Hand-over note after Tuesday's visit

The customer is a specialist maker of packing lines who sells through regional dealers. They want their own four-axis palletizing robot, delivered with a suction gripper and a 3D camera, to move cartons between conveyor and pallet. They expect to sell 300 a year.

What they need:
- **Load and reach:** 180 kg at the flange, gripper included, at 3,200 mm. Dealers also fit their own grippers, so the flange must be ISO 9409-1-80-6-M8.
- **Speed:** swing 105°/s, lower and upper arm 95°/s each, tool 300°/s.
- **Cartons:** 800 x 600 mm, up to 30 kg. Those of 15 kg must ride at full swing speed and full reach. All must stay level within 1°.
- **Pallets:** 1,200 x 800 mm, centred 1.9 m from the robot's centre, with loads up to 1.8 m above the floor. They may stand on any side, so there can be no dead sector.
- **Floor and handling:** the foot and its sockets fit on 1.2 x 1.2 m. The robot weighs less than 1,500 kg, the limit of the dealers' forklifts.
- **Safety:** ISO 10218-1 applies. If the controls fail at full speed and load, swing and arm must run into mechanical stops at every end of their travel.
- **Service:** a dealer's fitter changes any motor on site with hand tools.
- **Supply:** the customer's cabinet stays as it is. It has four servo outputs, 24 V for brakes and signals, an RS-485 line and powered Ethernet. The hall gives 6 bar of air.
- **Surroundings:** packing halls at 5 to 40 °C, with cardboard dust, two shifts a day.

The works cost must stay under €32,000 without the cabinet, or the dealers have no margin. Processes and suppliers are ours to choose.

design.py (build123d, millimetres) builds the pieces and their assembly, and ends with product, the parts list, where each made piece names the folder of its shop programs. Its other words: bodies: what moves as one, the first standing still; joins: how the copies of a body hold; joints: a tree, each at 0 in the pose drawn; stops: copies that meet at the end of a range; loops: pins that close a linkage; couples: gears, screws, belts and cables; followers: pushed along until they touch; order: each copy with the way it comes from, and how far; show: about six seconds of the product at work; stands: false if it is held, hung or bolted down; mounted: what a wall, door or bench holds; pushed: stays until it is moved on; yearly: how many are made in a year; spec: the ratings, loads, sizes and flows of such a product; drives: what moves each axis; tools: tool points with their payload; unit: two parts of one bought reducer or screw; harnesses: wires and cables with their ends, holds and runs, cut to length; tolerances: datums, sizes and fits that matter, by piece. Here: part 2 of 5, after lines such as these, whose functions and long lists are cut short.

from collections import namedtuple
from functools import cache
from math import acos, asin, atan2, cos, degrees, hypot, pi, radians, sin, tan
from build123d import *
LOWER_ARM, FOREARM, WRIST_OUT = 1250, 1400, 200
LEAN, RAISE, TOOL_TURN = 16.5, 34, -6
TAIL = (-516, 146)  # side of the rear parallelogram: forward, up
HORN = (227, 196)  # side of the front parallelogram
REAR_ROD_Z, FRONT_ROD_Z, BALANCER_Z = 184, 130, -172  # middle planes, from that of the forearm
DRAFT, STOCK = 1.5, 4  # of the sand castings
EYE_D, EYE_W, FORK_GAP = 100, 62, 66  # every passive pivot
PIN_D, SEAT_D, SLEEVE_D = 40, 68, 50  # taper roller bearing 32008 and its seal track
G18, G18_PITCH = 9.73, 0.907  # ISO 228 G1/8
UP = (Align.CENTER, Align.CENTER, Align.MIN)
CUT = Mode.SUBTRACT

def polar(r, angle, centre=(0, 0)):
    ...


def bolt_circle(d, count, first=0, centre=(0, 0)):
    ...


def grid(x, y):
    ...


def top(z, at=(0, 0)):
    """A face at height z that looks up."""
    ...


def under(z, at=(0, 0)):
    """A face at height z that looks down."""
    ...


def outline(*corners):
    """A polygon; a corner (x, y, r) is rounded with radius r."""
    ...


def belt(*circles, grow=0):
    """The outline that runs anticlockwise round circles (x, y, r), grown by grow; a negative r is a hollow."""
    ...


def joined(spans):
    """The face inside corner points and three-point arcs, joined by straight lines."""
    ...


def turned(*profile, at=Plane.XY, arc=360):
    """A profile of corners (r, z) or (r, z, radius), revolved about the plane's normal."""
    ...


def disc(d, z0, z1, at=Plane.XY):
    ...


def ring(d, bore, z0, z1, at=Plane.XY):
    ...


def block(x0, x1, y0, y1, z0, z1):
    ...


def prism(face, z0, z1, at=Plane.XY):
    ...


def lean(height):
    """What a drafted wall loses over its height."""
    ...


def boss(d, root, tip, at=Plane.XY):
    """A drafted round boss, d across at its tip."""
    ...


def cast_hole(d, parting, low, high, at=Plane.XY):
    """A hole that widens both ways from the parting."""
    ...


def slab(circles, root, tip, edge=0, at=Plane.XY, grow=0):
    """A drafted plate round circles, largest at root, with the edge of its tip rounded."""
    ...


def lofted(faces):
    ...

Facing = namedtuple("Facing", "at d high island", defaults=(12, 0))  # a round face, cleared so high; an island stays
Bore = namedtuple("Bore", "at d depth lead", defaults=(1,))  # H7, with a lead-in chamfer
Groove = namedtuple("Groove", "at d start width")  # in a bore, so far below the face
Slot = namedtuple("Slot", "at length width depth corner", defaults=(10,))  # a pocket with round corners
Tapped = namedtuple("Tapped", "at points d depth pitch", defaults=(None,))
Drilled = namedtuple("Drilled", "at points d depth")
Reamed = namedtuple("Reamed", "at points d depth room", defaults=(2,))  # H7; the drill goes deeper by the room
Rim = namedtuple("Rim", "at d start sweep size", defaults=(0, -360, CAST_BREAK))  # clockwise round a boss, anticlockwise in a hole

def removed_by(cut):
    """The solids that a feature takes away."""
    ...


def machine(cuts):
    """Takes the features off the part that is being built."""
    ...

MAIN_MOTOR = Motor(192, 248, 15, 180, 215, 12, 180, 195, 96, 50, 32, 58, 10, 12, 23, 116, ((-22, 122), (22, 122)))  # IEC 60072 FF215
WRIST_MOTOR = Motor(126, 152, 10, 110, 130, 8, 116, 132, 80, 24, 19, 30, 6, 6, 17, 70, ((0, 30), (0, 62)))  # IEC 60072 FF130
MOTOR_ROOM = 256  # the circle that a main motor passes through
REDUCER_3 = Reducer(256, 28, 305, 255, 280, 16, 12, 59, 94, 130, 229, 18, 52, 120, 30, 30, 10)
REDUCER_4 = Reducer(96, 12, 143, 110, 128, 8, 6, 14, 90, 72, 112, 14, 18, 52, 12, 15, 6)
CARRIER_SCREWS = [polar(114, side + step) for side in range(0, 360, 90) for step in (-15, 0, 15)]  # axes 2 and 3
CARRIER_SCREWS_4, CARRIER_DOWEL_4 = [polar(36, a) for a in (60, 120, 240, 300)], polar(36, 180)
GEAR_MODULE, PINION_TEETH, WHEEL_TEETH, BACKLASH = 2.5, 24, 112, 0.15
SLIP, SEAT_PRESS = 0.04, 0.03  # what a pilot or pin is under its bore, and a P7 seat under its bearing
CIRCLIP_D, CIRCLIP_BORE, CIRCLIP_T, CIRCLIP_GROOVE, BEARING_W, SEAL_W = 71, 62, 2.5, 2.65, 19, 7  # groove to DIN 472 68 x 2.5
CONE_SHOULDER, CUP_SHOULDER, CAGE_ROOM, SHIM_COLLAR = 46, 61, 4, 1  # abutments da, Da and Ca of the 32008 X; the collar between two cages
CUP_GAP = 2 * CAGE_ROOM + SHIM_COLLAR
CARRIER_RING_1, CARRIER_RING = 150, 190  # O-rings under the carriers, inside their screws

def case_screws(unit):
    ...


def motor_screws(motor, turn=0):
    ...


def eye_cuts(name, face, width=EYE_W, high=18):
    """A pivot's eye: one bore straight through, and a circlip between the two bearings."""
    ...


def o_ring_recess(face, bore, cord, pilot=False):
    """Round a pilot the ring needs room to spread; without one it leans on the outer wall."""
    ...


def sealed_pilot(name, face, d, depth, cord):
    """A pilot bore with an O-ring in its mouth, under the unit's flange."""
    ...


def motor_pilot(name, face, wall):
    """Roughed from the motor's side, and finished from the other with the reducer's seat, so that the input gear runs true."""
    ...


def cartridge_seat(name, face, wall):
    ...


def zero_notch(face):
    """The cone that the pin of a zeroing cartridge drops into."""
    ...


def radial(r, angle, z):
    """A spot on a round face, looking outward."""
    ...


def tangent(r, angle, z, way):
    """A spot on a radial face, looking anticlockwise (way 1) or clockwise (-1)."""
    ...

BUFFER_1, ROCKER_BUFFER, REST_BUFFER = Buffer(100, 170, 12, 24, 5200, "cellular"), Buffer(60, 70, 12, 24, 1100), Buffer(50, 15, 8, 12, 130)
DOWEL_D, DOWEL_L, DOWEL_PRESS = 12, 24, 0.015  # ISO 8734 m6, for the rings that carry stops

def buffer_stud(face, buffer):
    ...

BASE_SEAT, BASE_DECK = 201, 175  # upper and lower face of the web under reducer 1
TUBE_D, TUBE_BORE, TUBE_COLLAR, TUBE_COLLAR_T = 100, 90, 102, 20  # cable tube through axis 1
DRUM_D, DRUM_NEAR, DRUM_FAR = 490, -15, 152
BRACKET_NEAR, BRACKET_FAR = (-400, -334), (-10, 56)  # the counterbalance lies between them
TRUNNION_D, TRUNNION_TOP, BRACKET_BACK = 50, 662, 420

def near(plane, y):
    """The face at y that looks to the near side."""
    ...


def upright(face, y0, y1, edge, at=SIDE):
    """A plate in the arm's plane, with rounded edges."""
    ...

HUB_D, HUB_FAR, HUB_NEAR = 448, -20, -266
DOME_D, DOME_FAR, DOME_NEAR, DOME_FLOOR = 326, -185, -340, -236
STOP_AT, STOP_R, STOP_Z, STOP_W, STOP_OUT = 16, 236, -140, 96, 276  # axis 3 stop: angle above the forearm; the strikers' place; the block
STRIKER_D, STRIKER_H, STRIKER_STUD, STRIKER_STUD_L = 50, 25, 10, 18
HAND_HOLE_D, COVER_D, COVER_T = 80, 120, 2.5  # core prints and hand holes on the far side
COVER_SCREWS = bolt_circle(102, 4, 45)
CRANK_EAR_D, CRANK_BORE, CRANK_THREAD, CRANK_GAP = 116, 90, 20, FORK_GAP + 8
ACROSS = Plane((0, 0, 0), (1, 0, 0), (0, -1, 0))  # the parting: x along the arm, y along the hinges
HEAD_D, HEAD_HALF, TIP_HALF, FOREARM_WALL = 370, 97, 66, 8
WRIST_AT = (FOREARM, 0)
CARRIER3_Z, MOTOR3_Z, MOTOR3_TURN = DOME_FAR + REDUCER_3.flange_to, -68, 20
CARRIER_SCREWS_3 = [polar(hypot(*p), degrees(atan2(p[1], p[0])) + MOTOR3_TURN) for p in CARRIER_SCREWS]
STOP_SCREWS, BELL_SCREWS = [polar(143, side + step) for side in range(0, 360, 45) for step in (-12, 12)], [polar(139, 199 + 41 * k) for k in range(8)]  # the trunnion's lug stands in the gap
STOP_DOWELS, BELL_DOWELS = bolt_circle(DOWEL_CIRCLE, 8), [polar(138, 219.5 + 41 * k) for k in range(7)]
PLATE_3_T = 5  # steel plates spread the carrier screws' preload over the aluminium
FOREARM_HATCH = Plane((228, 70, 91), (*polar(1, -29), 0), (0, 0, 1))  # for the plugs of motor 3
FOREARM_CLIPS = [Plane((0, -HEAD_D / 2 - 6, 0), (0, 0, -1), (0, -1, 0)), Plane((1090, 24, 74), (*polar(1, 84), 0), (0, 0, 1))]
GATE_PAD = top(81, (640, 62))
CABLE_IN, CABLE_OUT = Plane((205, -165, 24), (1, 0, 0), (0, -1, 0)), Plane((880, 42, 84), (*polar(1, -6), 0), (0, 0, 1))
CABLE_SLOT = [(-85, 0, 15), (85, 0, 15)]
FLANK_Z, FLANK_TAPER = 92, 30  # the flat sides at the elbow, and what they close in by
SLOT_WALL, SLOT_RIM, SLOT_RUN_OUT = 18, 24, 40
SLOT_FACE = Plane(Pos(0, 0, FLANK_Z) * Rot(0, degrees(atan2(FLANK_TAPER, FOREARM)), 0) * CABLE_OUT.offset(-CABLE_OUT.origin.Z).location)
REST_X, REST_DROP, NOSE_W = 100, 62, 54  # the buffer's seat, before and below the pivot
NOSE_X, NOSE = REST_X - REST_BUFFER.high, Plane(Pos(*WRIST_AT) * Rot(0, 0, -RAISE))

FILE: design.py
def forearm_side(wall=0):
    """The side view: a round head, a hollow belly, and a back that falls to the wrist."""
    head, tip = HEAD_D / 2 - wall, 52 - wall
    belly = [polar(head, -52), (270, -76 + wall), (450, -32 + wall), (700, -5 + wall), (1000, -18 + wall), (1250, -42 + wall), (FOREARM, -tip)]
    back = [(FOREARM, tip), (1190, 59 - wall), (900, 92 - wall), (600, 137 - wall), (350, 171 - wall), (0, head)]
    with BuildSketch() as side:
        with BuildLine():
            ThreePointArc(back[-1], (-head, 0), belly[0])
            Spline(*belly, tangents=(polar(1, 38), (1, 0)))
            ThreePointArc(belly[-1], (FOREARM + tip, 0), back[0])
            Spline(*back, tangents=((-1, 0), (-1, 0)))
        make_face()
    return side.face()


def forearm_body(wall=0):
    """Flat sides that close in toward the wrist, with well rounded edges."""
    with BuildPart() as body:
        loft([forearm_side(wall), top(110) * forearm_side(wall + lean(110))], ruled=True)
        split(bisect_by=Plane((0, 0, FLANK_Z - wall), (0, 1, 0), (FLANK_TAPER, 0, FOREARM)), keep=Keep.BOTTOM)
        fillet(body.faces().filter_by(GeomType.PLANE).sort_by(Axis.Z)[-1].edges(), 30 - wall)
        mirror(about=Plane.XY)
    return body.part


@cache
def forearm_skin():
    with BuildPart() as skin:
        add(forearm_body())
        for side in (1, -1):
            add(boss(304, side * 40, side * (HEAD_HALF + STOCK)))
            add(boss(EYE_D - 6, side * 20, side * (TIP_HALF + STOCK), top(0, WRIST_AT)))
            add(slab([(0, 0, 42), (NOSE_X - 14, -REST_DROP - 22, 5), (NOSE_X - 1, -REST_DROP - 22, 5), (NOSE_X - 1, 22 - REST_DROP, 5)], 0, side * NOSE_W / 2, 3, NOSE))
            add(slab([(215, 168, 3), (356, 160, 3), (356, 186, 3), (215, 178, 3)], 0, side * 56, 2))  # mounting pads
            add(slab([(330, -55, 3), (400, -49, 3), (400, -36, 3), (330, -46, 3)], 0, side * 56, 2))
            add(slab([(-110, 144, 3), (-40, 174, 3), (-40, 180, 3), (-106, 161, 3)], 0, side * 56, 2))
        add([boss(COVER_D + 4, -9, STOCK - 1, FOREARM_HATCH), boss(36, -10, STOCK - 1, FOREARM_CLIPS[1]), boss(40, -6, STOCK - 1, GATE_PAD),
             disc(22, -10, 0, FOREARM_CLIPS[0])])
    return skin.part


@cache
def forearm_rooms():
    """The hollow with its openings, and the bore of the wrist eye."""
    with BuildPart() as hollow:
        add(forearm_body(FOREARM_WALL))
        add([turned((0, -100), (158, -100), (151, MOTOR3_Z + STOCK), (0, MOTOR3_Z + STOCK)), turned((0, 100), (154, 100), (150, 76), (0, 76)),
             disc(EYE_D, -80, 80, top(0, WRIST_AT)), disc(COVER_D, -17, 0, FOREARM_HATCH), disc(24, -20, 0, FOREARM_CLIPS[1]), boss(24, -4, -21, FOREARM_CLIPS[0])], mode=CUT)
        add(lofted([SLOT_FACE.offset(-deep) * belt(*CABLE_SLOT, grow=SLOT_RIM + grow) for deep, grow in ((SLOT_WALL, 0), (FOREARM_WALL - 1, SLOT_RUN_OUT))]), mode=CUT)
        add([disc(MAIN_MOTOR.pilot - 10, -HEAD_HALF - STOCK, 0), disc(MOTOR_ROOM - 10, 0, HEAD_HALF + STOCK), disc(HAND_HOLE_D, -30, STOCK - 1, FOREARM_HATCH),
             prism(belt(*CABLE_SLOT), -40, 0, CABLE_OUT), *removed_by(Slot(CABLE_IN, 150, 44, 105, 20))])
    return [hollow.part, disc(SEAT_D - 10, -TIP_HALF - STOCK, TIP_HALF + STOCK, top(0, WRIST_AT))]


@cache
def forearm_casting():
    with BuildPart() as casting:
        add(forearm_skin())
        add(forearm_rooms(), mode=CUT)
    return casting.part


FOREARM_CUTS = {
    "near face": Facing(under(-HEAD_HALF), 320),
    "reducer 3 seat": Bore(under(-HEAD_HALF), REDUCER_3.carrier, HEAD_HALF + CARRIER3_Z),
    "carrier O-ring": o_ring_recess(under(CARRIER3_Z), CARRIER_RING, 3),
    "far face": Facing(top(HEAD_HALF), 320),
    "trunnion seat": Bore(top(HEAD_HALF), MOTOR_ROOM, 23),
    "motor 3 face": Facing(top(MOTOR3_Z), MOTOR_ROOM - 2),
    **motor_pilot("motor 3 pilot", top(MOTOR3_Z), MOTOR3_Z - CARRIER3_Z),
    "cover face": Facing(FOREARM_HATCH, COVER_D + 10),
    "clip boss 2": Facing(FOREARM_CLIPS[1], 44),
    **eye_cuts("near wrist", under(-TIP_HALF, WRIST_AT), TIP_HALF),
    **eye_cuts("far wrist", top(TIP_HALF, WRIST_AT), TIP_HALF),
    "face of the nose": Slot(Plane(NOSE.location * Pos(NOSE_X + 12, -REST_DROP, NOSE_W / 2 + 1)), 24, 84, NOSE_W + 2),
    "gate pad": Facing(GATE_PAD, 48),
    "carrier screws": Drilled(top(MOTOR3_Z), CARRIER_SCREWS_3, 17.5, 25),
    "motor 3 screws": Tapped(top(MOTOR3_Z), motor_screws(MAIN_MOTOR, MOTOR3_TURN), 12, 27),
    "stop ring screws": Tapped(under(-HEAD_HALF), STOP_SCREWS, 8, 15),
    "trunnion screws": Tapped(top(HEAD_HALF), BELL_SCREWS, 8, 24),
    "stop ring dowels": Reamed(under(-HEAD_HALF), STOP_DOWELS, DOWEL_D, DOWEL_L / 2, 0),
    "trunnion dowels": Reamed(top(HEAD_HALF), BELL_DOWELS, DOWEL_D, DOWEL_L / 2, 0),
    "cover screws": Tapped(FOREARM_HATCH, COVER_SCREWS, 5, 11),
    **{f"clip screw {k + 1}": Tapped(face, [(0, 0)], 6, 12) for k, face in enumerate(FOREARM_CLIPS)},
}


def make_forearm():
    with BuildPart() as arm:
        add(forearm_casting())
        machine(FOREARM_CUTS)
    return arm.part


def pressure_plate_face():
    """A segment between the motor's flange and the wall, under three screws."""
    r, x, y = MOTOR_ROOM / 2 - 1.5, MAIN_MOTOR.flange / 2 + 1, 56
    return joined([[Vector(x, -y)], [Vector(polar(r, way * degrees(asin(y / r)))) for way in (-1, 0, 1)], [Vector(x, y)]])


PRESSURE_PLATE_CUTS = {"screw holes": Drilled(top(PLATE_3_T), CARRIER_SCREWS[:3], 16.5, PLATE_3_T + 1)}


def make_pressure_plate():
    with BuildPart() as plate:
        extrude(pressure_plate_face(), PLATE_3_T, dir=(0, 0, 1))
        machine(PRESSURE_PLATE_CUTS)
    return plate.part


# ---------------------------------------------------------------- stop ring: X through its block
STOP_FLANGE = 12
ZERO_3_R, ZERO_3_AT, ZERO_3_Z = 182, -26, -160  # axis 3 is zeroed square to the lower arm
STOP_RING_FACE = Plane(Rot(0, 0, -STOP_AT) * top(-HEAD_HALF).location)  # x along the forearm
STRIKER_SEATS = [Plane((STOP_R, side * STOP_W / 2, STOP_Z), (0, 0, 1), (0, side, 0)) for side in (1, -1)]


def stop_ring_core():
    return slab([(222, 0, 14), (STOP_OUT + 40, 0, 14)], STOCK - HEAD_HALF, -156, 8)


@cache
def stop_ring_casting():
    far, end, inside = STOCK - HEAD_HALF, DOME_FAR + 4, -HEAD_HALF - STOP_FLANGE - 3
    with BuildPart() as casting:
        add(turned((123, far), (171, far), (169, -146, 4), (163, -148, 2), (162, end), (157, end), (154.5, inside, 3), (124, inside)))
        half = STOP_W / 2 + STOCK
        lug = slab([(168, -half + 4, 4), (STOP_OUT - 4, -half + 4, 4), (STOP_OUT - 4, half - 4, 4), (168, half - 4, 4)], far, end + 1, 3)
        add(lug & prism(outline((150, end), (STOP_OUT, end, 40), (STOP_OUT + 1, far), (150, far)), -STOP_W, STOP_W, ACROSS))  # rounded toward the dome
        add(turned((160, far), (184, far), (181, end + 2, 3), (160, end + 2), at=Plane.XY.rotated((0, 0, -33)), arc=66))  # saddle
        add(slab([(156, -82, 4), (193, -74, -24), (204, -42, 4), (204, 42, 4), (193, 74, -24), (156, 82, 4), (0, 0, -164)], far, end + 3))  # blends the block into it
        add(stop_ring_core(), mode=CUT)
    return casting.part


STOP_RING_CUTS = {
    "face": Facing(top(-HEAD_HALF), 570),
    "way for the carrier": Bore(top(-HEAD_HALF), REDUCER_3.carrier + 2, 17, 0),
    "screw face": Facing(under(-HEAD_HALF - STOP_FLANGE), 304),
    "notch": Slot(Plane((STOP_OUT + 1, 0, -118), (0, 0, 1), (1, 0, 0)), 90, 32, 45, 15),
    "recess": Bore(Plane((STOP_OUT + 1, 0, -148), (0, 0, 1), (1, 0, 0)), 52, 15, 0),
    **{f"striker face {k + 1}": Facing(seat, STRIKER_D + 6) for k, seat in enumerate(STRIKER_SEATS)},
    **{f"striker thread {k + 1}": Tapped(seat, [(0, 0)], STRIKER_STUD, STRIKER_STUD_L + 3) for k, seat in enumerate(STRIKER_SEATS)},
    "screw holes": Drilled(STOP_RING_FACE, STOP_SCREWS, 9, STOP_FLANGE + 2),
    "dowel holes": Reamed(near(STOP_RING_FACE, -STOP_FLANGE), STOP_DOWELS, DOWEL_D, STOP_FLANGE + 2),
    **cartridge_seat("zeroing cartridge", radial(ZERO_3_R, ZERO_3_AT, ZERO_3_Z), 26),
}


def make_stop_ring():
    with BuildPart() as stop:
        add(stop_ring_casting())
        machine(STOP_RING_CUTS)
    return stop.part


# ---------------------------------------------------------------- rocker: X forward, Y up
ROCKER_HUB_D, ROCKER_NEAR, ROCKER_FAR = 276, 165, 213
ROCKER_SIDE = [(0, 0, ROCKER_HUB_D / 2), (*HORN, 48), (-116, 556, -400), (*TAIL, 48), (-200, 30, 128)]
ROCKER_POCKET = [(-176, -50, 18), (-176, 110, 18), (-442, 140, 16), (-430, 108, 16), (-255, -28, 30)]
ROLLER_BORE, ROLLER_D, ROLLER_W, ROLLER_Z = 150, 230, 30, 180  # crossed roller bearing
CLAMP_SCREWS, SEAT_END = bolt_circle(ROLLER_D + 22, 16), ROLLER_Z + ROLLER_W - 0.2  # both rings stand proud, so that their clamps bite
STUB_FACE, STUB_EYE_W = FRONT_ROD_Z + FORK_GAP / 2, 36  # the eyes that carry the front rod's pins
# The rocker stays level, so a buffer on the trunnion, which meets a dog on it, ends the forearm's rise wherever the lower arm stands.
# It is touched at RAISE_STOP and stops full speed and load in 5.7 degrees, with 47 kN: at most 110 kN on the bearing, and 125 MPa in the rear rod
RAISE_STOP, DOG_AT, DOG_R, DOG_Z = 34.5, 225, 260, 125
GREASE_AT = 105  # the rear eye's nipple feeds its bearings through the gap of the circlip
GREASE_SEAT = Plane(Pos(*TAIL) * radial(EYE_D / 2, GREASE_AT, REAR_ROD_Z).location)


@cache
def rocker_casting():
    face = ROLLER_Z + ROLLER_W + STOCK
    with BuildPart() as casting:
        add(slab(ROCKER_SIDE, ROCKER_NEAR, ROCKER_FAR, 4))
        dog = [(DOG_R - 54, 6, 6), (DOG_R + 34, 6, 6), (DOG_R + 26, 54, 10), (DOG_R - 54, 54, 10)]
        add(slab([(110, -80, 20), (DOG_R - 20, -50, 20), *dog[1:3], (84, 72, 20)], ROCKER_NEAR, ROCKER_FAR - 4, 4, Plane.XY.rotated((0, 0, DOG_AT))))
        add(slab(dog, ROCKER_NEAR, FLANK_Z + 3, 3, Plane.XY.rotated((0, 0, DOG_AT))))
        add(slab(ROCKER_POCKET, ROCKER_FAR + 1, ROCKER_NEAR + 16, 6), mode=CUT)
        add(boss(ROCKER_HUB_D - 6, ROCKER_NEAR + 20, face))
        add(boss(ROLLER_D - 24, face + 1, ROCKER_NEAR - 1), mode=CUT)
        for at, tips in ((TAIL, (REAR_ROD_Z - EYE_W / 2, REAR_ROD_Z + EYE_W / 2 + STOCK)), (HORN, (STUB_FACE - STOCK, ROCKER_FAR + 1))):
            add([boss(EYE_D + 1 - 2 * lean(tip - ROCKER_NEAR), ROCKER_NEAR, tip, top(0, at)) for tip in tips])
        add([cast_hole(d - 12, ROCKER_NEAR, 150, 225, top(0, at)) for at, d in ((TAIL, SEAT_D), (HORN, PIN_D))], mode=CUT)
    return casting.part


ROCKER_CUTS = {
    "face of the front eye": Facing(under(STUB_FACE, HORN), EYE_D + 8),
    "hub face": Facing(top(SEAT_END), ROCKER_HUB_D + 4),
    "shoulder bore": Bore(top(SEAT_END), ROLLER_D - 14, 51, 0),
    "bearing seat": Bore(top(SEAT_END), ROLLER_D, SEAT_END - ROLLER_Z),
    **eye_cuts("rear eye", top(REAR_ROD_Z + EYE_W / 2, TAIL)),
    "locknut face": Facing(top(STUB_FACE + STUB_EYE_W, HORN), EYE_D + 20, 20),  # open to the side, for hook spanner and hex key
    "pin bore": Bore(top(STUB_FACE + STUB_EYE_W, HORN), PIN_D, STUB_EYE_W + 1),
    "near edge of the front eye": Rim(under(STUB_FACE, HORN), EYE_D + 1),
    "far edge of the front eye": Rim(top(STUB_FACE + STUB_EYE_W, HORN), EYE_D - 1, 118, -160),
    "edge round the locknut": Rim(top(ROCKER_FAR, HORN), EYE_D + 20, 140, 155),
    "edge of the hub": Rim(top(SEAT_END), ROCKER_HUB_D - 2, -32, -69),
    "edge round the clamp ring": Rim(top(ROCKER_FAR), ROCKER_HUB_D + 4, -20, 270),
    "edge of the rear eye": Rim(top(REAR_ROD_Z + EYE_W / 2, TAIL), EYE_D - 1.5),
    "clamp ring screws": Tapped(top(SEAT_END), CLAMP_SCREWS, 8, 19),
    "grease nipple": Tapped(GREASE_SEAT.offset(1), [(0, 0)], 8, 10, 1),
    "grease passage": Drilled(GREASE_SEAT.offset(1), [(0, 0)], 2.5, 18),
}


def make_rocker():
    with BuildPart() as rocker:
        add(rocker_casting())
        machine(ROCKER_CUTS)
    return rocker.part


# ---------------------------------------------------------------- rocker trunnion: a bell over motor 3
BELL_FLANGE, BELL_SPIGOT, BELL_END = HEAD_HALF + 12, HEAD_HALF - 8, SEAT_END
DISC_SCREWS = bolt_circle(ROLLER_BORE - 22, 12)
BELL_LUG, BELL_LUG_TOP = Plane(Rot(0, 0, DOG_AT - RAISE_STOP) * Pos(0, 1 - ROCKER_BUFFER.high)), 157
BELL_INSIDE = [(52, BELL_END + 3), (53, 184, 3), (63, 176, 3), (65, 134, 6), (114, 134, 6), (116, BELL_SPIGOT - 3)]


@cache
def rocker_trunnion_casting():
    low, face, back, end = BELL_SPIGOT - 3, HEAD_HALF - 3, BELL_FLANGE + 3, BELL_END + 3
    with BuildPart() as casting:
        add(turned((131, low), (131.5, face, 3), (149, face), (148, back), (126, back, 3), (124.5, 152, 8), (84, 152, 6), (82, end), (0, end), (0, low)))
        y = lean(DOG_Z - face) - 6  # the buffer sits on the lug's drafted flank
        lug = [(56, -26, 6), (DOG_R - 40, -14, 40), (DOG_R + 28, -40, 6), (DOG_R + 28, y, 6), (DOG_R - 30, y + 36, -30), (112, 68, 6)]
        add(slab(lug, face, BELL_LUG_TOP, 3, BELL_LUG))
        add(turned((0, end), *BELL_INSIDE, (0, low)), mode=CUT)
    return casting.part


ROCKER_TRUNNION_CUTS = {
    "spigot end": Facing(under(BELL_SPIGOT), 270),
    "spigot": Facing(under(HEAD_HALF), 356, 12, MOTOR_ROOM - SLIP),
    "end face": Facing(top(BELL_END), ROLLER_BORE + 14),
    "bearing seat": Facing(top(ROLLER_Z), ROLLER_BORE + 22, ROLLER_W + 5, ROLLER_BORE - SLIP / 2),
    **{f"spot face {k + 1}": Facing(top(BELL_FLANGE, p), 24, 8) for k, p in enumerate(BELL_SCREWS)},
    "screw holes": Drilled(top(BELL_FLANGE), BELL_SCREWS, 9, 14),
    "dowel holes": Reamed(top(BELL_FLANGE + 3), BELL_DOWELS, DOWEL_D, DOWEL_L / 2 + 5),
    "clamp disc screws": Tapped(top(BELL_END), DISC_SCREWS, 8, 17),
    "buffer stud": buffer_stud(Plane(BELL_LUG.location * tangent(DOG_R, 0, DOG_Z, 1).location * Rot(0, DRAFT, 0)), ROCKER_BUFFER),
}


def make_rocker_trunnion():
    with BuildPart() as trunnion:
        add(rocker_trunnion_casting())
        machine(ROCKER_TRUNNION_CUTS)
    return trunnion.part


# ---------------------------------------------------------------- rear rod
FORK_W, FORK_DEEP, ROD_W, ROD_T, ROD_BOW, ROD_WALL = 150, 182, 92, 80, 148, 20


def rear_rod_body(wall=0):
    """A bow that widens toward its two forks."""
    r = (LOWER_ARM ** 2 / 4 + ROD_BOW ** 2) / (2 * ROD_BOW) - 150
    centre = (LOWER_ARM / 2, ROD_BOW - r)
    side = [(0, 0, ROD_T / 2), (*centre, ROD_T / 2 - r), (LOWER_ARM, 0, ROD_T / 2), (*centre, r + ROD_T / 2)]
    edge = [(-60, FORK_W / 2 - 2), (130, FORK_W / 2 - 2, 300), (420, ROD_W / 2, 900), (LOWER_ARM - 420, ROD_W / 2, 900), (LOWER_ARM - 130, FORK_W / 2 - 2, 300), (LOWER_ARM + 60, FORK_W / 2 - 2)]
    clear = REAR_ROD_Z - DRUM_FAR - 4  # the near side is set back, to pass the drum when the arm runs into its buffer
    near_edge = [edge[0], (130, FORK_W / 2 - 2, 200), (310, clear, 300), (770, clear, 600), *edge[4:]]
    plan = outline(*[(x, wall - z, *r) for x, z, *r in near_edge], *[(x, z + wall, *r) for x, z, *r in edge[::-1]])
    with BuildPart() as body:
        add([slab(side, 0, way * 100, grow=-wall) for way in (1, -1)])
        add(prism(plan, -250, 100, ACROSS), mode=Mode.INTERSECT)
    return body.part


@cache
def rear_rod_skin():
    with BuildPart() as skin:
        add(rear_rod_body())
        add([boss(EYE_D - 2, 0, way * (FORK_W / 2 + 3), top(0, (x, 0))) for way in (1, -1) for x in (0, LOWER_ARM)])
        add([boss(d, way * FORK_W, way * 20, top(0, (x, 0))) for way, d in ((1, PIN_D - 12), (-1, 64)) for x in (0, LOWER_ARM)], mode=CUT)
    return skin.part


@cache
def rear_rod_rooms():
    """The channel that is open to the far side, and the gaps of the forks."""
    with BuildPart() as channel:
        add(rear_rod_body(ROD_WALL))
        add(block(FORK_DEEP + 18, LOWER_ARM - FORK_DEEP - 18, -100, 250, -100, 100), mode=Mode.INTERSECT)
    rooms = [channel.part]
    for x, way in ((0, 1), (LOWER_ARM, -1)):
        half = FORK_GAP / 2 + 5
        with BuildPart() as gap:
            add(prism(outline((x - way * 80, -half), (x + way * FORK_DEEP, -half, half - 2), (x + way * FORK_DEEP, half, half - 2), (x - way * 80, half)), -140, 80, ACROSS))
            add([disc(72, z, z + 20, top(0, (x, 0))) for z in (FORK_GAP / 2 - 3, -FORK_GAP / 2 - 17)], mode=CUT)
        rooms.append(gap.part)
    return rooms


@cache
def rear_rod_casting():
    with BuildPart() as casting:
        add(rear_rod_skin())
        add(rear_rod_rooms(), mode=CUT)
    return casting.part


REAR_ROD_CUTS = {f"{end} {name}": cut for end, x in (("lower", 0), ("upper", LOWER_ARM)) for name, cut in {
    "fork gap": Slot(Plane((x, -50, 0), (1, 0, 0), (0, -1, 0)), 100, FORK_GAP, 90),
    "locknut face": Facing(top(FORK_W / 2, (x, 0)), EYE_D + 6),
    "outer face": Facing(under(-FORK_W / 2, (x, 0)), EYE_D + 6),
    "edge of the locknut face": Rim(top(FORK_W / 2, (x, 0)), EYE_D - 2),
    "edge of the outer face": Rim(under(-FORK_W / 2, (x, 0)), EYE_D - 2),
    "bore for the pin head": Bore(under(-FORK_W / 2, (x, 0)), 76, (FORK_W - FORK_GAP) / 2 + 1),
    "pin bore": Bore(under(FORK_GAP / 2, (x, 0)), PIN_D, (FORK_W - FORK_GAP) / 2 + 0.5)}.items()}


def make_rear_rod():
    with BuildPart() as rod:
        add(rear_rod_casting())
        machine(REAR_ROD_CUTS)
    return rod.part


# ---------------------------------------------------------------- wrist: X forward, Y to the near side, Z up
CUP_D, CUP_UNDER, CUP_FLOOR, CUP_WALL, WRIST_HALF = 184, -88, -68, 12, 100
FAR_EAR = 93  # its whole face is set back, so that the locknut stands free and the front rod passes it
AXIS4_AT = (WRIST_OUT, 0)
# sections: z, the near front corner (x, y, r), the far front corner, the far side at the pivot
CUP = [(-96, (200, 1, 90), (200, -1, 90), -90), (-30, (201, 1, 93), (200, -2, 93), -92), (25, (205, 1, 95), (202, -18, 89), -100), (70, (208, 1, 97), (199, -69, 76), -152),
       (115, (212, 1, 98), (198, -122, 62), -186), (170, (220, 1, 100), (220, -147, 44), -190), (250, (226, 1, 102), (226, -146, 42), -186)]
# the cheek outside the front rod and the trough under it lead its pull from the horn to the far ear
CHEEK = [(78, 2, 8), (246, 92, 40), (274, 186), (HORN[0], HORN[1] + 38), (93, 139, 400), (35, 73, 10)]
TROUGH, NECK = [(44, -20), (178, 66, 60), (222, 106), (150, 124), (26, 40)], [(24, -22), (112, 6, 14), (84, 72, 20), (-4, 49)]
REST_SEAT = Plane((REST_X, 0, -REST_DROP), (0, 0, 1), (-1, 0, 0))
HORN_INSIDE = Plane((HORN[0], -STUB_FACE, HORN[1]), (1, 0, 0), (0, 1, 0))
TROUGH_SLOPE = RAISE + 4.5  # clear of the front rod when the wrist's buffer is spent
WRIST_CLIP = Plane((104, -104, -18), (0, 0, 1), (0, -1, 0))

# Gussets with round throats join the side walls to the floor, and the far wall is as thick as the neck from its ear to the motor
GUSSETS, GUSSET_TOP = [[(104, 90), (152, 78, 10), (128, 46), (190, 46), (190, 90)], [(96, -92), (96, -78), (146, -70, 10), (124, -38), (190, -38), (190, -92)]], -56
FAR_WALL, FAR_WALL_SIDE = TIP_HALF + 7, [(60, -100, 30), (140, -100, 30), (140, -16, 30), (60, -16, 30)]
SPANNER_WAY, EAR_FILLET = EYE_D + 34, 18  # round the locknut; it runs into the far ear in a fillet


def cup_section(z, near_corner, far_corner, back, wall=0):
    wall += min(max(z, 0) / 6, 20) * bool(wall)  # thicker toward the horn
    return top(z) * belt(near_corner, (-80 - 2 * wall, 56, 36), (-80 - 2 * wall, back + 36, 36), far_corner, grow=-wall)


def wrist_side(x, y, z):
    """A face of the wrist's side at y that looks outward."""
    return Plane((x, y, z), (1, 0, 0), (0, y, 0))


def wrist_hollow():
    """The inside of the cup, less the gussets and the thick far wall, which stop at the rim of the floor."""
    with BuildPart() as webs:
        add([prism(outline(*corners), -110, GUSSET_TOP) for corners in GUSSETS])
        add(lofted([ACROSS.offset(y) * belt(*FAR_WALL_SIDE, grow=grow) for y, grow in ((FAR_WALL, 0), (FAR_WALL + 50, 60))]))
        add(disc(CUP_D - 19, -110, 100, top(0, AXIS4_AT)), mode=CUT)
    return lofted([cup_section(*row, CUP_WALL) for row in CUP]) - webs.part


@cache
def wrist_casting():
    low, rim = CUP_UNDER - STOCK, Plane((WRIST_OUT, 0, 0), (0, 1, 0), (1, 0, 0.13))
    with BuildPart() as casting:
        add(lofted([cup_section(*row) for row in CUP]))
        add(prism(outline((0, -36), (100, -40, 110), (178, low + 1), (360, low + 1), (360, 170), (132, 140), (92, 52, 50), (0, 34)), -130, 250, ACROSS), mode=Mode.INTERSECT)
        add(prism(outline(*TROUGH), TIP_HALF + 14, STUB_FACE + 12, ACROSS))
        add(wrist_hollow(), mode=CUT)
        add([upright(outline(*CHEEK), STUB_FACE + 3, STUB_FACE + STUB_EYE_W - 1, 4, ACROSS), upright(outline(*NECK), TIP_HALF + 6, WRIST_HALF - 2, 4, ACROSS)])
        add(prism(outline((130, 44), (40, 54, 200), (-50, 88, 200), (-105, 130, 20), (-STUB_FACE - 3, 132, 12), (-STUB_FACE - 3, 300), (130, 300)), -300, 200, rim), mode=CUT)
        add(turned((0, 0), (SPANNER_WAY / 2, 0, EAR_FILLET), (SPANNER_WAY / 2, 110), (0, 110), at=wrist_side(0, -FAR_EAR - 0.5, 0)), mode=CUT)
        add(prism(belt((0, 0, 28), (0, 200, 34)), -400, 0, Plane((HORN[0], -FRONT_ROD_Z, HORN[1]), (0, 1, 0), (cos(radians(TROUGH_SLOPE)), 0, sin(radians(TROUGH_SLOPE))))), mode=CUT)  # way of the front rod
        add(turned((50, low), (CUP_D / 2 - 2, low, 4), (CUP_D / 2 - 1, -54, 4), (CUP_D / 2 - 10, -54, 4), (CUP_D / 2 - 11, CUP_FLOOR + STOCK), (50, CUP_FLOOR + STOCK), at=top(0, AXIS4_AT)))
        add([disc(EYE_D, TIP_HALF - 1, face + 3, wrist_side(0, way, 0).offset(-1)) for way, face in ((1, WRIST_HALF), (-1, FAR_EAR))])
        add(disc(EYE_D, -3, STUB_EYE_W + 3, wrist_side(HORN[0], -STUB_FACE, HORN[1])))
        add(boss(34, -20, 3, WRIST_CLIP))
        add(prism(outline((low + REST_DROP, -27), (27, -27, 26), (27, 27, 26), (low + REST_DROP, 27)), -21, 3, REST_SEAT))  # carries the buffer
        add([disc(PIN_D - 12, -200, 200, wrist_side(x, -1, z)) for x, z in ((0, 0), HORN)] + [disc(64, 0, 110, wrist_side(0, 1, 0))], mode=CUT)
    return casting.part


WRIST_CUTS = {
    "reducer 4 face": Facing(under(CUP_UNDER, AXIS4_AT), CUP_D + 30),
    "reducer 4 O-ring": o_ring_recess(under(CUP_UNDER, AXIS4_AT), REDUCER_4.pilot, 2, pilot=True),
    "case screws": Tapped(under(CUP_UNDER, AXIS4_AT), case_screws(REDUCER_4), 6, 14),
    "motor 4 face": Facing(top(CUP_FLOOR, AXIS4_AT), WRIST_MOTOR.corner + 2),
    **sealed_pilot("pilot of motor and reducer", top(CUP_FLOOR, AXIS4_AT), WRIST_MOTOR.pilot, 21, 2),
    "fork gap": Slot(Plane((-52, 1, 0), (0, 0, 1), (-1, 0, 0)), 124, 2 * TIP_HALF + 6, 104),  # 2 over the stack; the shaft's head slides in and closes it
    "buffer seat": Facing(REST_SEAT, REST_BUFFER.d + 26),
    "near ear face": Facing(wrist_side(0, WRIST_HALF, 0), EYE_D + 4),
    "bore for the shaft head": Bore(wrist_side(0, WRIST_HALF, 0), 76, 36),
    "shaft bore": Bore(Plane((0, -TIP_HALF - 2, 0), (1, 0, 0), (0, 1, 0)), PIN_D, 36),
    "inner face of the horn": Facing(HORN_INSIDE, EYE_D + 2, 6),
    "far ear face": Facing(wrist_side(0, -FAR_EAR, 0), EYE_D + 2),
    "outer face of the horn": Facing(wrist_side(HORN[0], -STUB_FACE - STUB_EYE_W, HORN[1]), EYE_D + 4),
    "pin bore": Bore(wrist_side(HORN[0], -STUB_FACE - STUB_EYE_W, HORN[1]), PIN_D, STUB_EYE_W + 1),
    "window for the motor plugs": Bore(wrist_side(WRIST_OUT, -112, -22), 64, 44, 0),
    "clip boss": Facing(WRIST_CLIP, 40),
    "front edge of the floor": Rim(under(CUP_UNDER, (WRIST_OUT, -1)), CUP_D + 2, 90, -180),
    **{f"rear edge of the floor {k + 1}": Rim(under(CUP_UNDER, AXIS4_AT), CUP_D - 4, start, -48) for k, start in enumerate((160, -112))},
    "edge of the near ear": Rim(wrist_side(0, WRIST_HALF, 0), EYE_D),
    "edge of the far ear": Rim(wrist_side(0, -FAR_EAR, 0), EYE_D, -55, -205),
    "inner edge of the horn": Rim(HORN_INSIDE, EYE_D, 25, -195),
    "outer edge of the horn": Rim(wrist_side(HORN[0], -STUB_FACE - STUB_EYE_W, HORN[1]), EYE_D, 170, -195),
    "motor 4 screws": Tapped(top(CUP_FLOOR, AXIS4_AT), motor_screws(WRIST_MOTOR), 8, 23),
    "clip screw": Tapped(WRIST_CLIP, [(0, 0)], 6, 12),
    "buffer stud": buffer_stud(REST_SEAT, REST_BUFFER),
}


def make_wrist():
    with BuildPart() as wrist:
        add(wrist_casting())
        machine(WRIST_CUTS)
    return wrist.part


# ---------------------------------------------------------------- eyes of the front rod and the counterbalance: X along the rod
ROD_D, ROD_BORE, EYE_NECK, EYE_SPIGOT = 48, 36, 110, 60
# The tube stops short of the eyes' shoulders, and a jig bonds them 0.5 +- 0.05 closer than the forearm's centres, which the load stretches out. Empty or loaded,
# the flange is then level within 0.25 degrees up to 19 of rise, and within 0.65 up to the top. Drawn stretched
ROD_TUBE_L = FOREARM - 2 * EYE_NECK - 1
ROD_THREAD, ROD_THREAD_L = 24, 40  # M24 x 2 at both ends of the piston rod


@cache
def eye_casting(end):
    with BuildPart() as casting:
        for tip in (EYE_W / 2 + 3, -EYE_W / 2):
            add(slab([(0, 0, EYE_D / 2), (64, -46, -28), (72, -6, 10), (72, 6, 10), (64, 46, -28)], 0, tip))
        add(turned((0, 40), (ROD_D / 2, 40), (ROD_D / 2, end + 2), (0, end + 3), at=Plane.YZ))
        add(cast_hole(SEAT_D - 8, 0, -40, 40), mode=CUT)
    return casting.part


def rod_eye_cuts(end):
    return {"face": Facing(top(EYE_W / 2, (24, 0)), 160), **dict(list(eye_cuts("eye", top(EYE_W / 2)).items())[1:]), "end face": Facing(Plane.YZ.offset(end), 56)}


ROD_EYE_CUTS = {**rod_eye_cuts(EYE_NECK + EYE_SPIGOT), "spigot": Facing(Plane.YZ.offset(EYE_NECK), 56, EYE_SPIGOT + 1, ROD_BORE - 0.3)}
CRANK_EYE_CUTS = {**rod_eye_cuts(EYE_NECK), "rod thread": Tapped(Plane.YZ.offset(EYE_NECK), [(0, 0)], ROD_THREAD, ROD_THREAD_L + 3, 2)}


def make_rod_eye():
    with BuildPart() as eye:
        add(eye_casting(EYE_NECK + EYE_SPIGOT))
        machine(ROD_EYE_CUTS)
    return eye.part


def make_crank_eye():
    with BuildPart() as eye:
        add(eye_casting(EYE_NECK))
        machine(CRANK_EYE_CUTS)
    return eye.part


def lathed(outside, inside=None):
    """Revolves the section between two contours (r, z), both listed from the bottom up; solid without an inner one."""
    inside = inside or [(0, outside[0][1]), (0, outside[-1][1])]
    revolve(Plane.XZ * outline(*outside, *inside[::-1]), Axis.Z)


def chamfered(d, z0, z1, c=1):
    """The contour of a plain diameter with both ends chamfered; a negative c suits a bore."""
    return [(d / 2 - c, z0), (d / 2, z0 + abs(c)), (d / 2, z1 - abs(c)), (d / 2 - c, z1)]


def grooved(d, root, z, width):
    """The corners of a square groove in the diameter d."""
    return [(d / 2, z), (root / 2, z), (root / 2, z + width), (d / 2, z + width)]


def blank(face, thickness, *holes):
    """A plate with round holes, each given as (diameter, places)."""
    extrude(face, thickness, dir=(0, 0, 1))
    add([disc(d, 0, thickness, top(0, p)) for d, places in holes for p in places], mode=CUT)


def round_face(d):
    return Face(Wire.make_circle(d / 2))


def rounded(length, width, r, centre=(0, 0)):
    return outline(*[(x + centre[0], y + centre[1], r) for x, y in grid(length, width)])


# ---------------------------------------------------------------- strikers of the stop ring: z from their seat
STRIKER = [(3.9, -STRIKER_STUD_L), (STRIKER_STUD / 2, 1.1 - STRIKER_STUD_L), (STRIKER_STUD / 2, -4), (3.9, -4), (3.9, 0)] + chamfered(STRIKER_D, 0, STRIKER_H)
STRIKER_CUTS = {"hole for the hook spanner": Drilled(radial(STRIKER_D / 2, 0, STRIKER_H / 2), [(0, 0)], 6, 8)}


def make_striker():
    with BuildPart() as striker:
        lathed(STRIKER)
        machine(STRIKER_CUTS)
    return striker.part


# ---------------------------------------------------------------- spur stage and cable tube of axis 1
WHEEL_Z, WHEEL_W, WHEEL_BORE, WHEEL_RECESS, WHEEL_WEB = 362, 26, 112, 144, 18
WHEEL_SCREWS = bolt_circle(128, 8)
PINION_L, PINION_W, PINION_HUB, PINION_RECESS, PINION_SEAT, KEYWAY_TO = 72, 30, 50, 38, -59, 19.3  # keyway to DIN 6885
TUBE_L = 260
WHEEL_OUTSIDE = chamfered(GEAR_MODULE * (WHEEL_TEETH + 2), 0, WHEEL_W)
WHEEL_INSIDE = chamfered(WHEEL_BORE, 0, WHEEL_WEB, -0.5)[:2] + [(WHEEL_BORE / 2, WHEEL_WEB), (WHEEL_RECESS / 2, WHEEL_WEB), (WHEEL_RECESS / 2, WHEEL_W)]
PINION_OUTSIDE = chamfered(GEAR_MODULE * (PINION_TEETH + 2), -PINION_L, PINION_W - PINION_L) + [(PINION_HUB / 2, PINION_W - PINION_L)] + chamfered(PINION_HUB, -9, 0)[2:]
PINION_INSIDE = [(PINION_RECESS / 2, -PINION_L), (PINION_RECESS / 2, PINION_SEAT), (MAIN_MOTOR.shaft / 2, PINION_SEAT)] + chamfered(MAIN_MOTOR.shaft, -9, 0, -0.5)[2:]
TUBE_OUTSIDE = chamfered(TUBE_COLLAR - 0.1, 0, TUBE_COLLAR_T, 0.5) + [(TUBE_D / 2, TUBE_COLLAR_T), (TUBE_D / 2, TUBE_L - 6), (TUBE_D / 2 - 2, TUBE_L)]
# The guides are slit, and spring in with a barb: the lower one behind the lip that the tube stands on, the upper one in a groove of the tube
GUIDE_D, GUIDE_NOSE_D, GUIDE_SLIT, GUIDE_LIP = TUBE_BORE - 0.2, TUBE_BORE - 2, 8, BASE_SEAT - TUBE_COLLAR_T - BASE_DECK
BARB_D, BARB_PLAY, BARB_GROOVE = TUBE_BORE + 1.2, 0.2, 2
TUBE_INSIDE = chamfered(TUBE_BORE, 0, TUBE_L, -1.5)
TUBE_INSIDE[2:2] = grooved(TUBE_BORE, BARB_D + 2 * BARB_PLAY, TUBE_L - GUIDE_LIP - BARB_GROOVE, BARB_GROOVE)
BARB = [(d / 2, -GUIDE_LIP - BARB_PLAY - back) for d, back in ((GUIDE_NOSE_D, 3), (BARB_D, 0.2), (BARB_D, 0), (GUIDE_D, 0))]
GUIDE_OUTSIDE = chamfered(GUIDE_NOSE_D, -16, 0)[:2] + BARB + [(GUIDE_D / 2, 0), (TUBE_D / 2, 0)] + chamfered(TUBE_D, 0, 10)[2:]
GUIDE_INSIDE = [(41, -16), (38, -8), (38, 10, 9)]  # a bell mouth at each end of the tube
GUIDE_CUTS = {"slit": Slot(radial(TUBE_D / 2, 0, -3), 36, GUIDE_SLIT, 13, 3.5)}


def gear_face(teeth):
    """Involute teeth of 20 degrees, the first one on +x."""
    pitch, press = GEAR_MODULE * teeth / 2, radians(20)
    base, root, tip = pitch * cos(press), pitch - 1.25 * GEAR_MODULE, pitch + 1.1 * GEAR_MODULE

    def half(r):
        roll = acos(min(base / r, 1))
        return degrees((pi * GEAR_MODULE / 2 - BACKLASH) / (2 * pitch) + tan(press) - press - tan(roll) + roll)

    radii, spans = (max(base, root + 0.5), pitch, tip), []
    for k in range(teeth):
        middle = 360 * k / teeth
        spans += [[Vector(polar(root, middle - half(root)))], [Vector(polar(r, middle - half(r))) for r in radii],
                  [Vector(polar(r, middle + half(r))) for r in radii[::-1]], [Vector(polar(root, middle + half(root)))]]
    return joined(spans)


WHEEL_CUTS = {"screw holes": Drilled(top(WHEEL_WEB), WHEEL_SCREWS, 6.6, WHEEL_WEB + 1)}


def make_centre_gear():
    with BuildPart() as gear:
        lathed(WHEEL_OUTSIDE, WHEEL_INSIDE)
        machine(WHEEL_CUTS)
        extrude(gear_face(WHEEL_TEETH), WHEEL_W, dir=(0, 0, 1), mode=Mode.INTERSECT)
    return gear.part


def make_pinion():
    with BuildPart() as gear:
        lathed(PINION_OUTSIDE, PINION_INSIDE)
        extrude(gear_face(PINION_TEETH), PINION_L, dir=(0, 0, -1), mode=Mode.INTERSECT)
        add(block(0, KEYWAY_TO, -MAIN_MOTOR.key / 2, MAIN_MOTOR.key / 2, -PINION_L, 0), mode=CUT)
    return gear.part


def make_cable_tube():
    with BuildPart() as tube:
        lathed(TUBE_OUTSIDE, TUBE_INSIDE)
    return tube.part


def make_cable_guide():
    with BuildPart() as guide:
        lathed(GUIDE_OUTSIDE, GUIDE_INSIDE)
        machine(GUIDE_CUTS)
    return guide.part


# ---------------------------------------------------------------- pivot pins: z from the middle of the eye toward the locknut
NUT_THREAD, NUT_PITCH, NUT_D, NUT_H = 35, 1.5, 52, 9  # locknut KMK 7; each stands free on its face, with its locking screw in reach
JOURNAL = PIN_D - SLIP / 2  # g6 in the bearings
BEARING_END, BACKING_T = CUP_GAP / 2 + BEARING_W, (CUP_GAP - CIRCLIP_T) / 2
WRIST_BEARING_Z = TIP_HALF - EYE_W / 2
FORK_NUT, WRIST_NUT, STUB_NUT = FORK_W / 2, FAR_EAR, FORK_GAP / 2 + STUB_EYE_W


def pin_contour(head_d, head_from, head_to, nut):
    """Head, journal, relief and the thread of the locknut."""
    r = NUT_THREAD / 2
    return chamfered(head_d, head_from, head_to, 0.5) + [(JOURNAL / 2, head_to), (JOURNAL / 2, nut - 10), (r, nut - 6), (r - 1.2, nut - 6),
                                                          (r - 1.2, nut - 2), (r, nut - 2), (r, nut + NUT_H + 1), (r - 1.2, nut + NUT_H + 2.2)]


def spanner_holes(nut):
    """A face spanner holds the pin while its locknut is tightened."""
    return {"spanner holes": Drilled(top(nut + NUT_H + 2.2), bolt_circle(20, 2), 6, 8)}


FORK_PIN = pin_contour(76 - SLIP, -FORK_W / 2, -FORK_GAP / 2, FORK_NUT)
WRIST_SHAFT = pin_contour(76 - SLIP, -WRIST_HALF, -TIP_HALF - 2, WRIST_NUT)
STUB_PIN = pin_contour(SLEEVE_D, -BEARING_END - 4, -BEARING_END, STUB_NUT)
CRANK_DISC, CRANK_STEP, CRANK_NECK, CRANK_TIP = HUB_NEAR - 1.5 - BALANCER_Z, -FORK_GAP / 2 - 3, FORK_GAP / 2 + 20, FORK_GAP / 2 + 48
CRANK_PIN = chamfered(CRANK_EAR_D - 2, CRANK_DISC - 12, CRANK_DISC, 1.5) + [
    ((CRANK_BORE - SLIP) / 2, CRANK_DISC), ((CRANK_BORE - SLIP) / 2, CRANK_STEP - 1), (CRANK_BORE / 2 - 1, CRANK_STEP), (SLEEVE_D / 2, CRANK_STEP), (SLEEVE_D / 2, -FORK_GAP / 2),
    (JOURNAL / 2, -FORK_GAP / 2), (JOURNAL / 2, CRANK_NECK - 5), (JOURNAL / 2 - 1, CRANK_NECK - 4), (8.8, CRANK_NECK - 4), (8.8, CRANK_NECK), (CRANK_THREAD / 2, CRANK_NECK),
    (CRANK_THREAD / 2, CRANK_TIP - 1), (8.8, CRANK_TIP + 0.2)]
CRANK_PIN_CUTS = {f"hole for the hook spanner {k + 1}": Drilled(radial(CRANK_EAR_D / 2 - 1, a, CRANK_DISC - 6), [(0, 0)], 6, 9) for k, a in enumerate((100, 160))}
SLEEVE_L, SPACER_L = FORK_GAP / 2 - BEARING_END, 2 * WRIST_BEARING_Z + CUP_GAP


def spacer_contours(length, stock=0):
    """What stands between the inner rings of a pivot, ground to suit their preload. Its collar stays clear of the cages, and centres it until the pin is in."""
    low, high, face, rim = -stock, length + stock, CONE_SHOULDER / 2, CUP_SHOULDER / 2 - 0.2
    outside = [(face, low), (face, CAGE_ROOM), (rim, CAGE_ROOM), (rim, length - CAGE_ROOM), (face, length - CAGE_ROOM), (face, high)]
    return outside, chamfered(PIN_D + 0.2, low, high, -0.4 - stock)


def backing_contours(stock=0):
    """A ring between the circlip and a bearing's outer ring, which makes room for the cage."""
    return chamfered(SEAT_D - 0.2, -stock, BACKING_T + stock, 0.3 + stock), chamfered(CUP_SHOULDER, -stock, BACKING_T + stock, -0.3 - stock)


def make_backing_ring():
    with BuildPart() as backing:
        lathed(*backing_contours())
    return backing.part


def make_fork_pin():
    with BuildPart() as pin:
        lathed(FORK_PIN)
        machine(spanner_holes(FORK_NUT))
    return pin.part


def make_wrist_shaft():
    with BuildPart() as pin:
        lathed(WRIST_SHAFT)
        machine(spanner_holes(WRIST_NUT))
    return pin.part


def make_stub_pin():
    with BuildPart() as pin:
        lathed(STUB_PIN)
        machine(spanner_holes(STUB_NUT))
    return pin.part


def make_crank_pin():
    with BuildPart() as pin:
        lathed(CRANK_PIN)
        machine(CRANK_PIN_CUTS)
    return pin.part


def make_seal_sleeve():
    with BuildPart() as sleeve:
        lathed(chamfered(SLEEVE_D, 0, SLEEVE_L, 0.8), chamfered(PIN_D + SLIP, 0, SLEEVE_L, -0.8))
    return sleeve.part


def make_spacer(length):
    with BuildPart() as spacer:
        lathed(*spacer_contours(length))
    return spacer.part


# ---------------------------------------------------------------- tool flange: z up from its face, ISO 9409-1-80-6-M8
FLANGE_D, FLANGE_T, FLANGE_PILOT, FLANGE_SPIGOT, FLANGE_GRIP = 100, 23, 50, 40, 10
TOOL_SCREWS, TOOL_DOWEL, ZERO_4_AT = bolt_circle(80, 6, 30), (40, 0), -165
DIAMOND_SHANK, DIAMOND_HEAD = 21, 9  # the pin that clocks it on the carrier
FLANGE_OUTSIDE = chamfered(FLANGE_D, 0, FLANGE_T) + [((FLANGE_SPIGOT - SLIP) / 2, FLANGE_T)] + chamfered(FLANGE_SPIGOT - SLIP, 0, FLANGE_T + 4, 0.5)[2:]
FLANGE_INSIDE = chamfered(FLANGE_PILOT, 0, 6, -0.5)[:2] + [(FLANGE_PILOT / 2, 6), (12.5, 6), (12.5, FLANGE_T + 4)]
TOOL_FLANGE_CUTS = {
    "carrier screws": Drilled(under(0), CARRIER_SCREWS_4, 13.5, FLANGE_T + 1),
    **{f"counterbore {k + 1}": Bore(under(0, p), 19, FLANGE_T - FLANGE_GRIP, 0) for k, p in enumerate(CARRIER_SCREWS_4)},
    "dowel holes": Reamed(under(0), [TOOL_DOWEL, CARRIER_DOWEL_4], 8, FLANGE_T + 2),
    "tool screws": Tapped(under(0), TOOL_SCREWS, 8, FLANGE_T + 3),
    "zero notch": zero_notch(radial(FLANGE_D / 2, ZERO_4_AT + 180, FLANGE_T / 2)),
}


def make_tool_flange():
    with BuildPart() as flange:
        lathed(FLANGE_OUTSIDE, FLANGE_INSIDE)
        machine(TOOL_FLANGE_CUTS)
    return flange.part


# ---------------------------------------------------------------- counterbalance: z from the trunnions toward the crank, x along them
SHROUD_D, SHROUD_T, SHROUD_BACK, SHROUD_FRONT, SHROUD_HOLE = 300, 1.5, -192, 378, TRUNNION_D + 4
# With the arm upright, oil is pumped in at the lower coupling, bled at the upper, and brought to FILL_BAR: 0.4 l stays in the accumulators.
# The stroke of 197 to a level arm takes 0.74 of the 2.0 l of gas: 95 bar at rest, 115 in a fast move, 135 on the buffer.
# That is 5,900 N m at rest, and leaves the drive of axis 2 about 3,700 N m of weight and payload at worst.
# Overfilled, or with a flat bladder, it vents into the shroud at RELIEF_BAR; the piston's 62 l/min at full speed lift that to PEAK_BAR, for which the parts are sized.
CHARGE_BAR, FILL_BAR, RELIEF_BAR, PEAK_BAR = 50, 60, 150, 165
BARREL_D, BARREL_BORE, BARREL_FROM, BARREL_TO, BARREL_SEAT = 95, 80, 10, 307, 10
YOKE_X, YOKE_Y, YOKE_Z, BUSH_D, BUSH_L = 268, 116, 80, 44, 40
GLAND_X, GLAND_Y, GLAND_FROM, GLAND_TO, GALLERY_Z = 120, 260, BARREL_TO - BARREL_SEAT, 372, 324
GUIDE_Z, GUIDE_L, ROD_SEAL_Z, SEAL_GROOVE, ROD_SEAL_D, WIPER_W = 329, 20, 352, 8, 50, 7  # the bush runs in the oil, and the seal has a closed groove
PISTON_L, PISTON_SOCKET, PISTON_ROD_L, PISTON_SEAL_D, PISTON_SEAL_Z, PISTON_GROOVE = 55, 15, 398, 70, 24, 7.2
BAND_D, BAND_W, BANDS_Z = 77, 9.7, (5, 40.3)  # grooves for guide strip 9.5 x 1.5
BARREL_RING_Z, ROD_RING_Z, RING_GROOVE = BARREL_TO - 7, 6, 4
TIE_RODS, BOTTLES, GAUGE_AT, COUPLINGS = grid(84, 84), [(0, 98), (0, -98)], (0, -70), [(0, -108), (0, 108)]
RELIEF_PORT, RELIEF_THREAD = Plane((GLAND_X / 2, 0, GALLERY_Z - 4), (0, 1, 0), (1, 0, 0)), 18
SHROUD_SCREWS, CAP_SCREWS, CAP_SPACER_L, END_T = grid(90, 200), [(78, 0), (-78, 0)], 144, 3


BARREL_OUTSIDE = chamfered(BARREL_D - SLIP, BARREL_FROM, BARREL_TO)
BARREL_OUTSIDE[2:2] = grooved(BARREL_D - SLIP, 90.4, BARREL_RING_Z, RING_GROOVE)
BARREL_INSIDE = [(BARREL_BORE / 2 + 1.5, BARREL_FROM), (BARREL_BORE / 2, BARREL_FROM + 5), (BARREL_BORE / 2, BARREL_TO - 5), (BARREL_BORE / 2 + 1.5, BARREL_TO)]
PISTON_OUTSIDE = chamfered(BARREL_BORE - 0.4, 0, PISTON_L)
PISTON_OUTSIDE[2:2] = [corner for groove in ((BAND_D, BANDS_Z[0], BAND_W), (PISTON_SEAL_D, PISTON_SEAL_Z, PISTON_GROOVE), (BAND_D, BANDS_Z[1], BAND_W))
                       for corner in grooved(BARREL_BORE - 0.4, *groove)]
PISTON_INSIDE = [(ROD_THREAD / 2, 0), (ROD_THREAD / 2, PISTON_L - PISTON_SOCKET), (PIN_D / 2, PISTON_L - PISTON_SOCKET), (PIN_D / 2, PISTON_L - 3), (PIN_D / 2 + 1, PISTON_L)]
PISTON_CUTS = {"spanner holes": Drilled(under(0), bolt_circle(50, 2), 8, 10)}
ROD_END = [(10.4, -ROD_THREAD_L), (ROD_THREAD / 2, 1.6 - ROD_THREAD_L), (ROD_THREAD / 2, -5), (10.4, -5), (10.4, 0), (PIN_D / 2 - 1.5, 0), ((PIN_D - SLIP) / 2, 4)]
PISTON_ROD = ROD_END + grooved(PIN_D - SLIP, 35.4, ROD_RING_Z, RING_GROOVE) + [(r, PISTON_ROD_L - z) for r, z in ROD_END[::-1]]
PISTON_ROD_CUTS = {f"spanner flat {k + 1}": Slot(Plane((0, way * PIN_D / 2, PISTON_ROD_L - 17), (1, 0, 0), (0, way, 0)), 40, 18, 2, 5) for k, way in enumerate((1, -1))}
TRUNNION_PIN_L = BALANCER_Z - BRACKET_NEAR[0] - YOKE_X / 2 - 0.2
TRUNNION_PIN = chamfered(PIN_D - SLIP, 1 - BUSH_L, 0)[:2] + [((PIN_D - SLIP) / 2, 0)] + chamfered(TRUNNION_D - SLIP, 0, TRUNNION_PIN_L)
DOG_POINT_D, DOG_POINT_L = 8.5, 6  # ISO 4028 M12
TRUNNION_PIN_CUTS = {"thread for the puller": Tapped(top(TRUNNION_PIN_L), [(0, 0)], 16, 20),
                     "hole for the set screw": Drilled(radial(TRUNNION_D / 2, 0, TRUNNION_PIN_L - (BRACKET_NEAR[1] - BRACKET_NEAR[0]) / 2), [(0, 0)], DOG_POINT_D + 0.1, DOG_POINT_L)}

YOKE_CUTS = {
    "barrel seat": Bore(top(YOKE_Z / 2), BARREL_D, YOKE_Z / 2 - BARREL_FROM),
    "tie rod holes": Drilled(top(YOKE_Z / 2), TIE_RODS, 13.5, YOKE_Z + 1),
    "breather": Tapped(under(-YOKE_Z / 2), [(0, 0)], G18, 9, G18_PITCH),
    "vent": Drilled(under(-YOKE_Z / 2), [(0, 0)], 8, YOKE_Z / 2 + BARREL_FROM + 1),
    **{f"bush seat {k + 1}": Bore(Plane((way * YOKE_X / 2, 0, 0), (0, 1, 0), (way, 0, 0)), BUSH_D, BUSH_L + 2) for k, way in enumerate((1, -1))},
    "cap screws": Tapped(under(-YOKE_Z / 2), CAP_SCREWS, 8, 16),
}
CYLINDER_HEAD_CUTS = {
    "barrel seat": Bore(under(GLAND_FROM), BARREL_D, BARREL_SEAT),
    "oil chamber": Bore(under(BARREL_TO), ROD_SEAL_D, GUIDE_Z - BARREL_TO, 0),
    "guide bush seat": Bore(under(GUIDE_Z), BUSH_D, GUIDE_L, 0.5),
    "way for the rod": Bore(under(GUIDE_Z + GUIDE_L), PIN_D + 0.3, GLAND_TO - GUIDE_Z - GUIDE_L + 1, 0),
    "rod seal groove": Groove(under(GUIDE_Z), ROD_SEAL_D, ROD_SEAL_Z - GUIDE_Z, SEAL_GROOVE),
    "wiper seat": Bore(top(GLAND_TO), ROD_SEAL_D, WIPER_W, 0.5),
    "accumulator passages": Drilled(under(GLAND_FROM), BOTTLES, 7, GALLERY_Z - GLAND_FROM),
    "accumulator ports": Tapped(under(GLAND_FROM), BOTTLES, 22, 15, 1.5),
    "tie rod threads": Tapped(under(GLAND_FROM), TIE_RODS, 12, 23),
    "passages of gauge and couplings": Drilled(top(GLAND_TO), [GAUGE_AT, *COUPLINGS], 5, GLAND_TO - GALLERY_Z),
    "ports of gauge and couplings": Tapped(top(GLAND_TO), [GAUGE_AT, *COUPLINGS], 12, 15, 1.5),
    "relief passage": Drilled(RELIEF_PORT, [(0, 0)], 10, (GLAND_X - ROD_SEAL_D) / 2 + 2),
    "relief valve port": Tapped(RELIEF_PORT, [(0, 0)], RELIEF_THREAD, 15, 1.5),
    "shroud screws": Tapped(top(GLAND_TO), SHROUD_SCREWS, 6, 12),
    **{f"{name} {k + 1}": kind(Plane((0, way * GLAND_Y / 2, GALLERY_Z), (1, 0, 0), (0, way, 0)), [(0, 0)], *sizes)
       for k, way in enumerate((1, -1)) for name, kind, sizes in (("gallery", Drilled, (8, 108)), ("gallery plug", Tapped, (12, 15, 1.5)))},
}


def make_yoke():
    with BuildPart() as yoke:
        Box(YOKE_X, YOKE_Y, YOKE_Z)
        machine(YOKE_CUTS)
    return yoke.part


def make_cylinder_head():
    with BuildPart() as head:
        with Locations((0, 0, GLAND_FROM)):
            Box(GLAND_X, GLAND_Y, GLAND_TO - GLAND_FROM, align=UP)
        machine(CYLINDER_HEAD_CUTS)
    return head.part


def make_barrel():
    with BuildPart() as barrel:
        lathed(BARREL_OUTSIDE, BARREL_INSIDE)
    return barrel.part


def make_piston():
    with BuildPart() as piston:
        lathed(PISTON_OUTSIDE, PISTON_INSIDE)
        machine(PISTON_CUTS)
    return piston.part


def make_piston_rod():
    with BuildPart() as rod:
        lathed(PISTON_ROD)
        machine(PISTON_ROD_CUTS)
    return rod.part


def make_trunnion_pin():
    with BuildPart() as pin:
        lathed(TRUNNION_PIN)
        machine(TRUNNION_PIN_CUTS)
    return pin.part


def make_shroud():
    with BuildPart() as shroud:
        add(ring(SHROUD_D, SHROUD_D - 2 * SHROUD_T, SHROUD_BACK, SHROUD_FRONT))
        with Locations(Plane.YZ):
            Hole(SHROUD_HOLE / 2)
    return shroud.part


def make_shroud_end():
    with BuildPart() as end:
        blank(round_face(SHROUD_D - 2 * SHROUD_T - 0.4), END_T, (ROD_SEAL_D + 4, [(0, 0)]), (24, [GAUGE_AT, *COUPLINGS]), (6.6, SHROUD_SCREWS))
    return end.part


def make_shroud_cap():
    with BuildPart() as cap:
        blank(round_face(SHROUD_D - 2 * SHROUD_T - 1), END_T, (9, CAP_SCREWS))
    return cap.part


def make_cap_spacer():
    with BuildPart() as spacer:
        Cylinder(7, CAP_SPACER_L, align=UP)
        Hole(4.5)
    return spacer.part


# ---------------------------------------------------------------- covers, clamps, connector panel and resolver board
CLAMP_RING_T, CLAMP_DISC_T = 10, 10
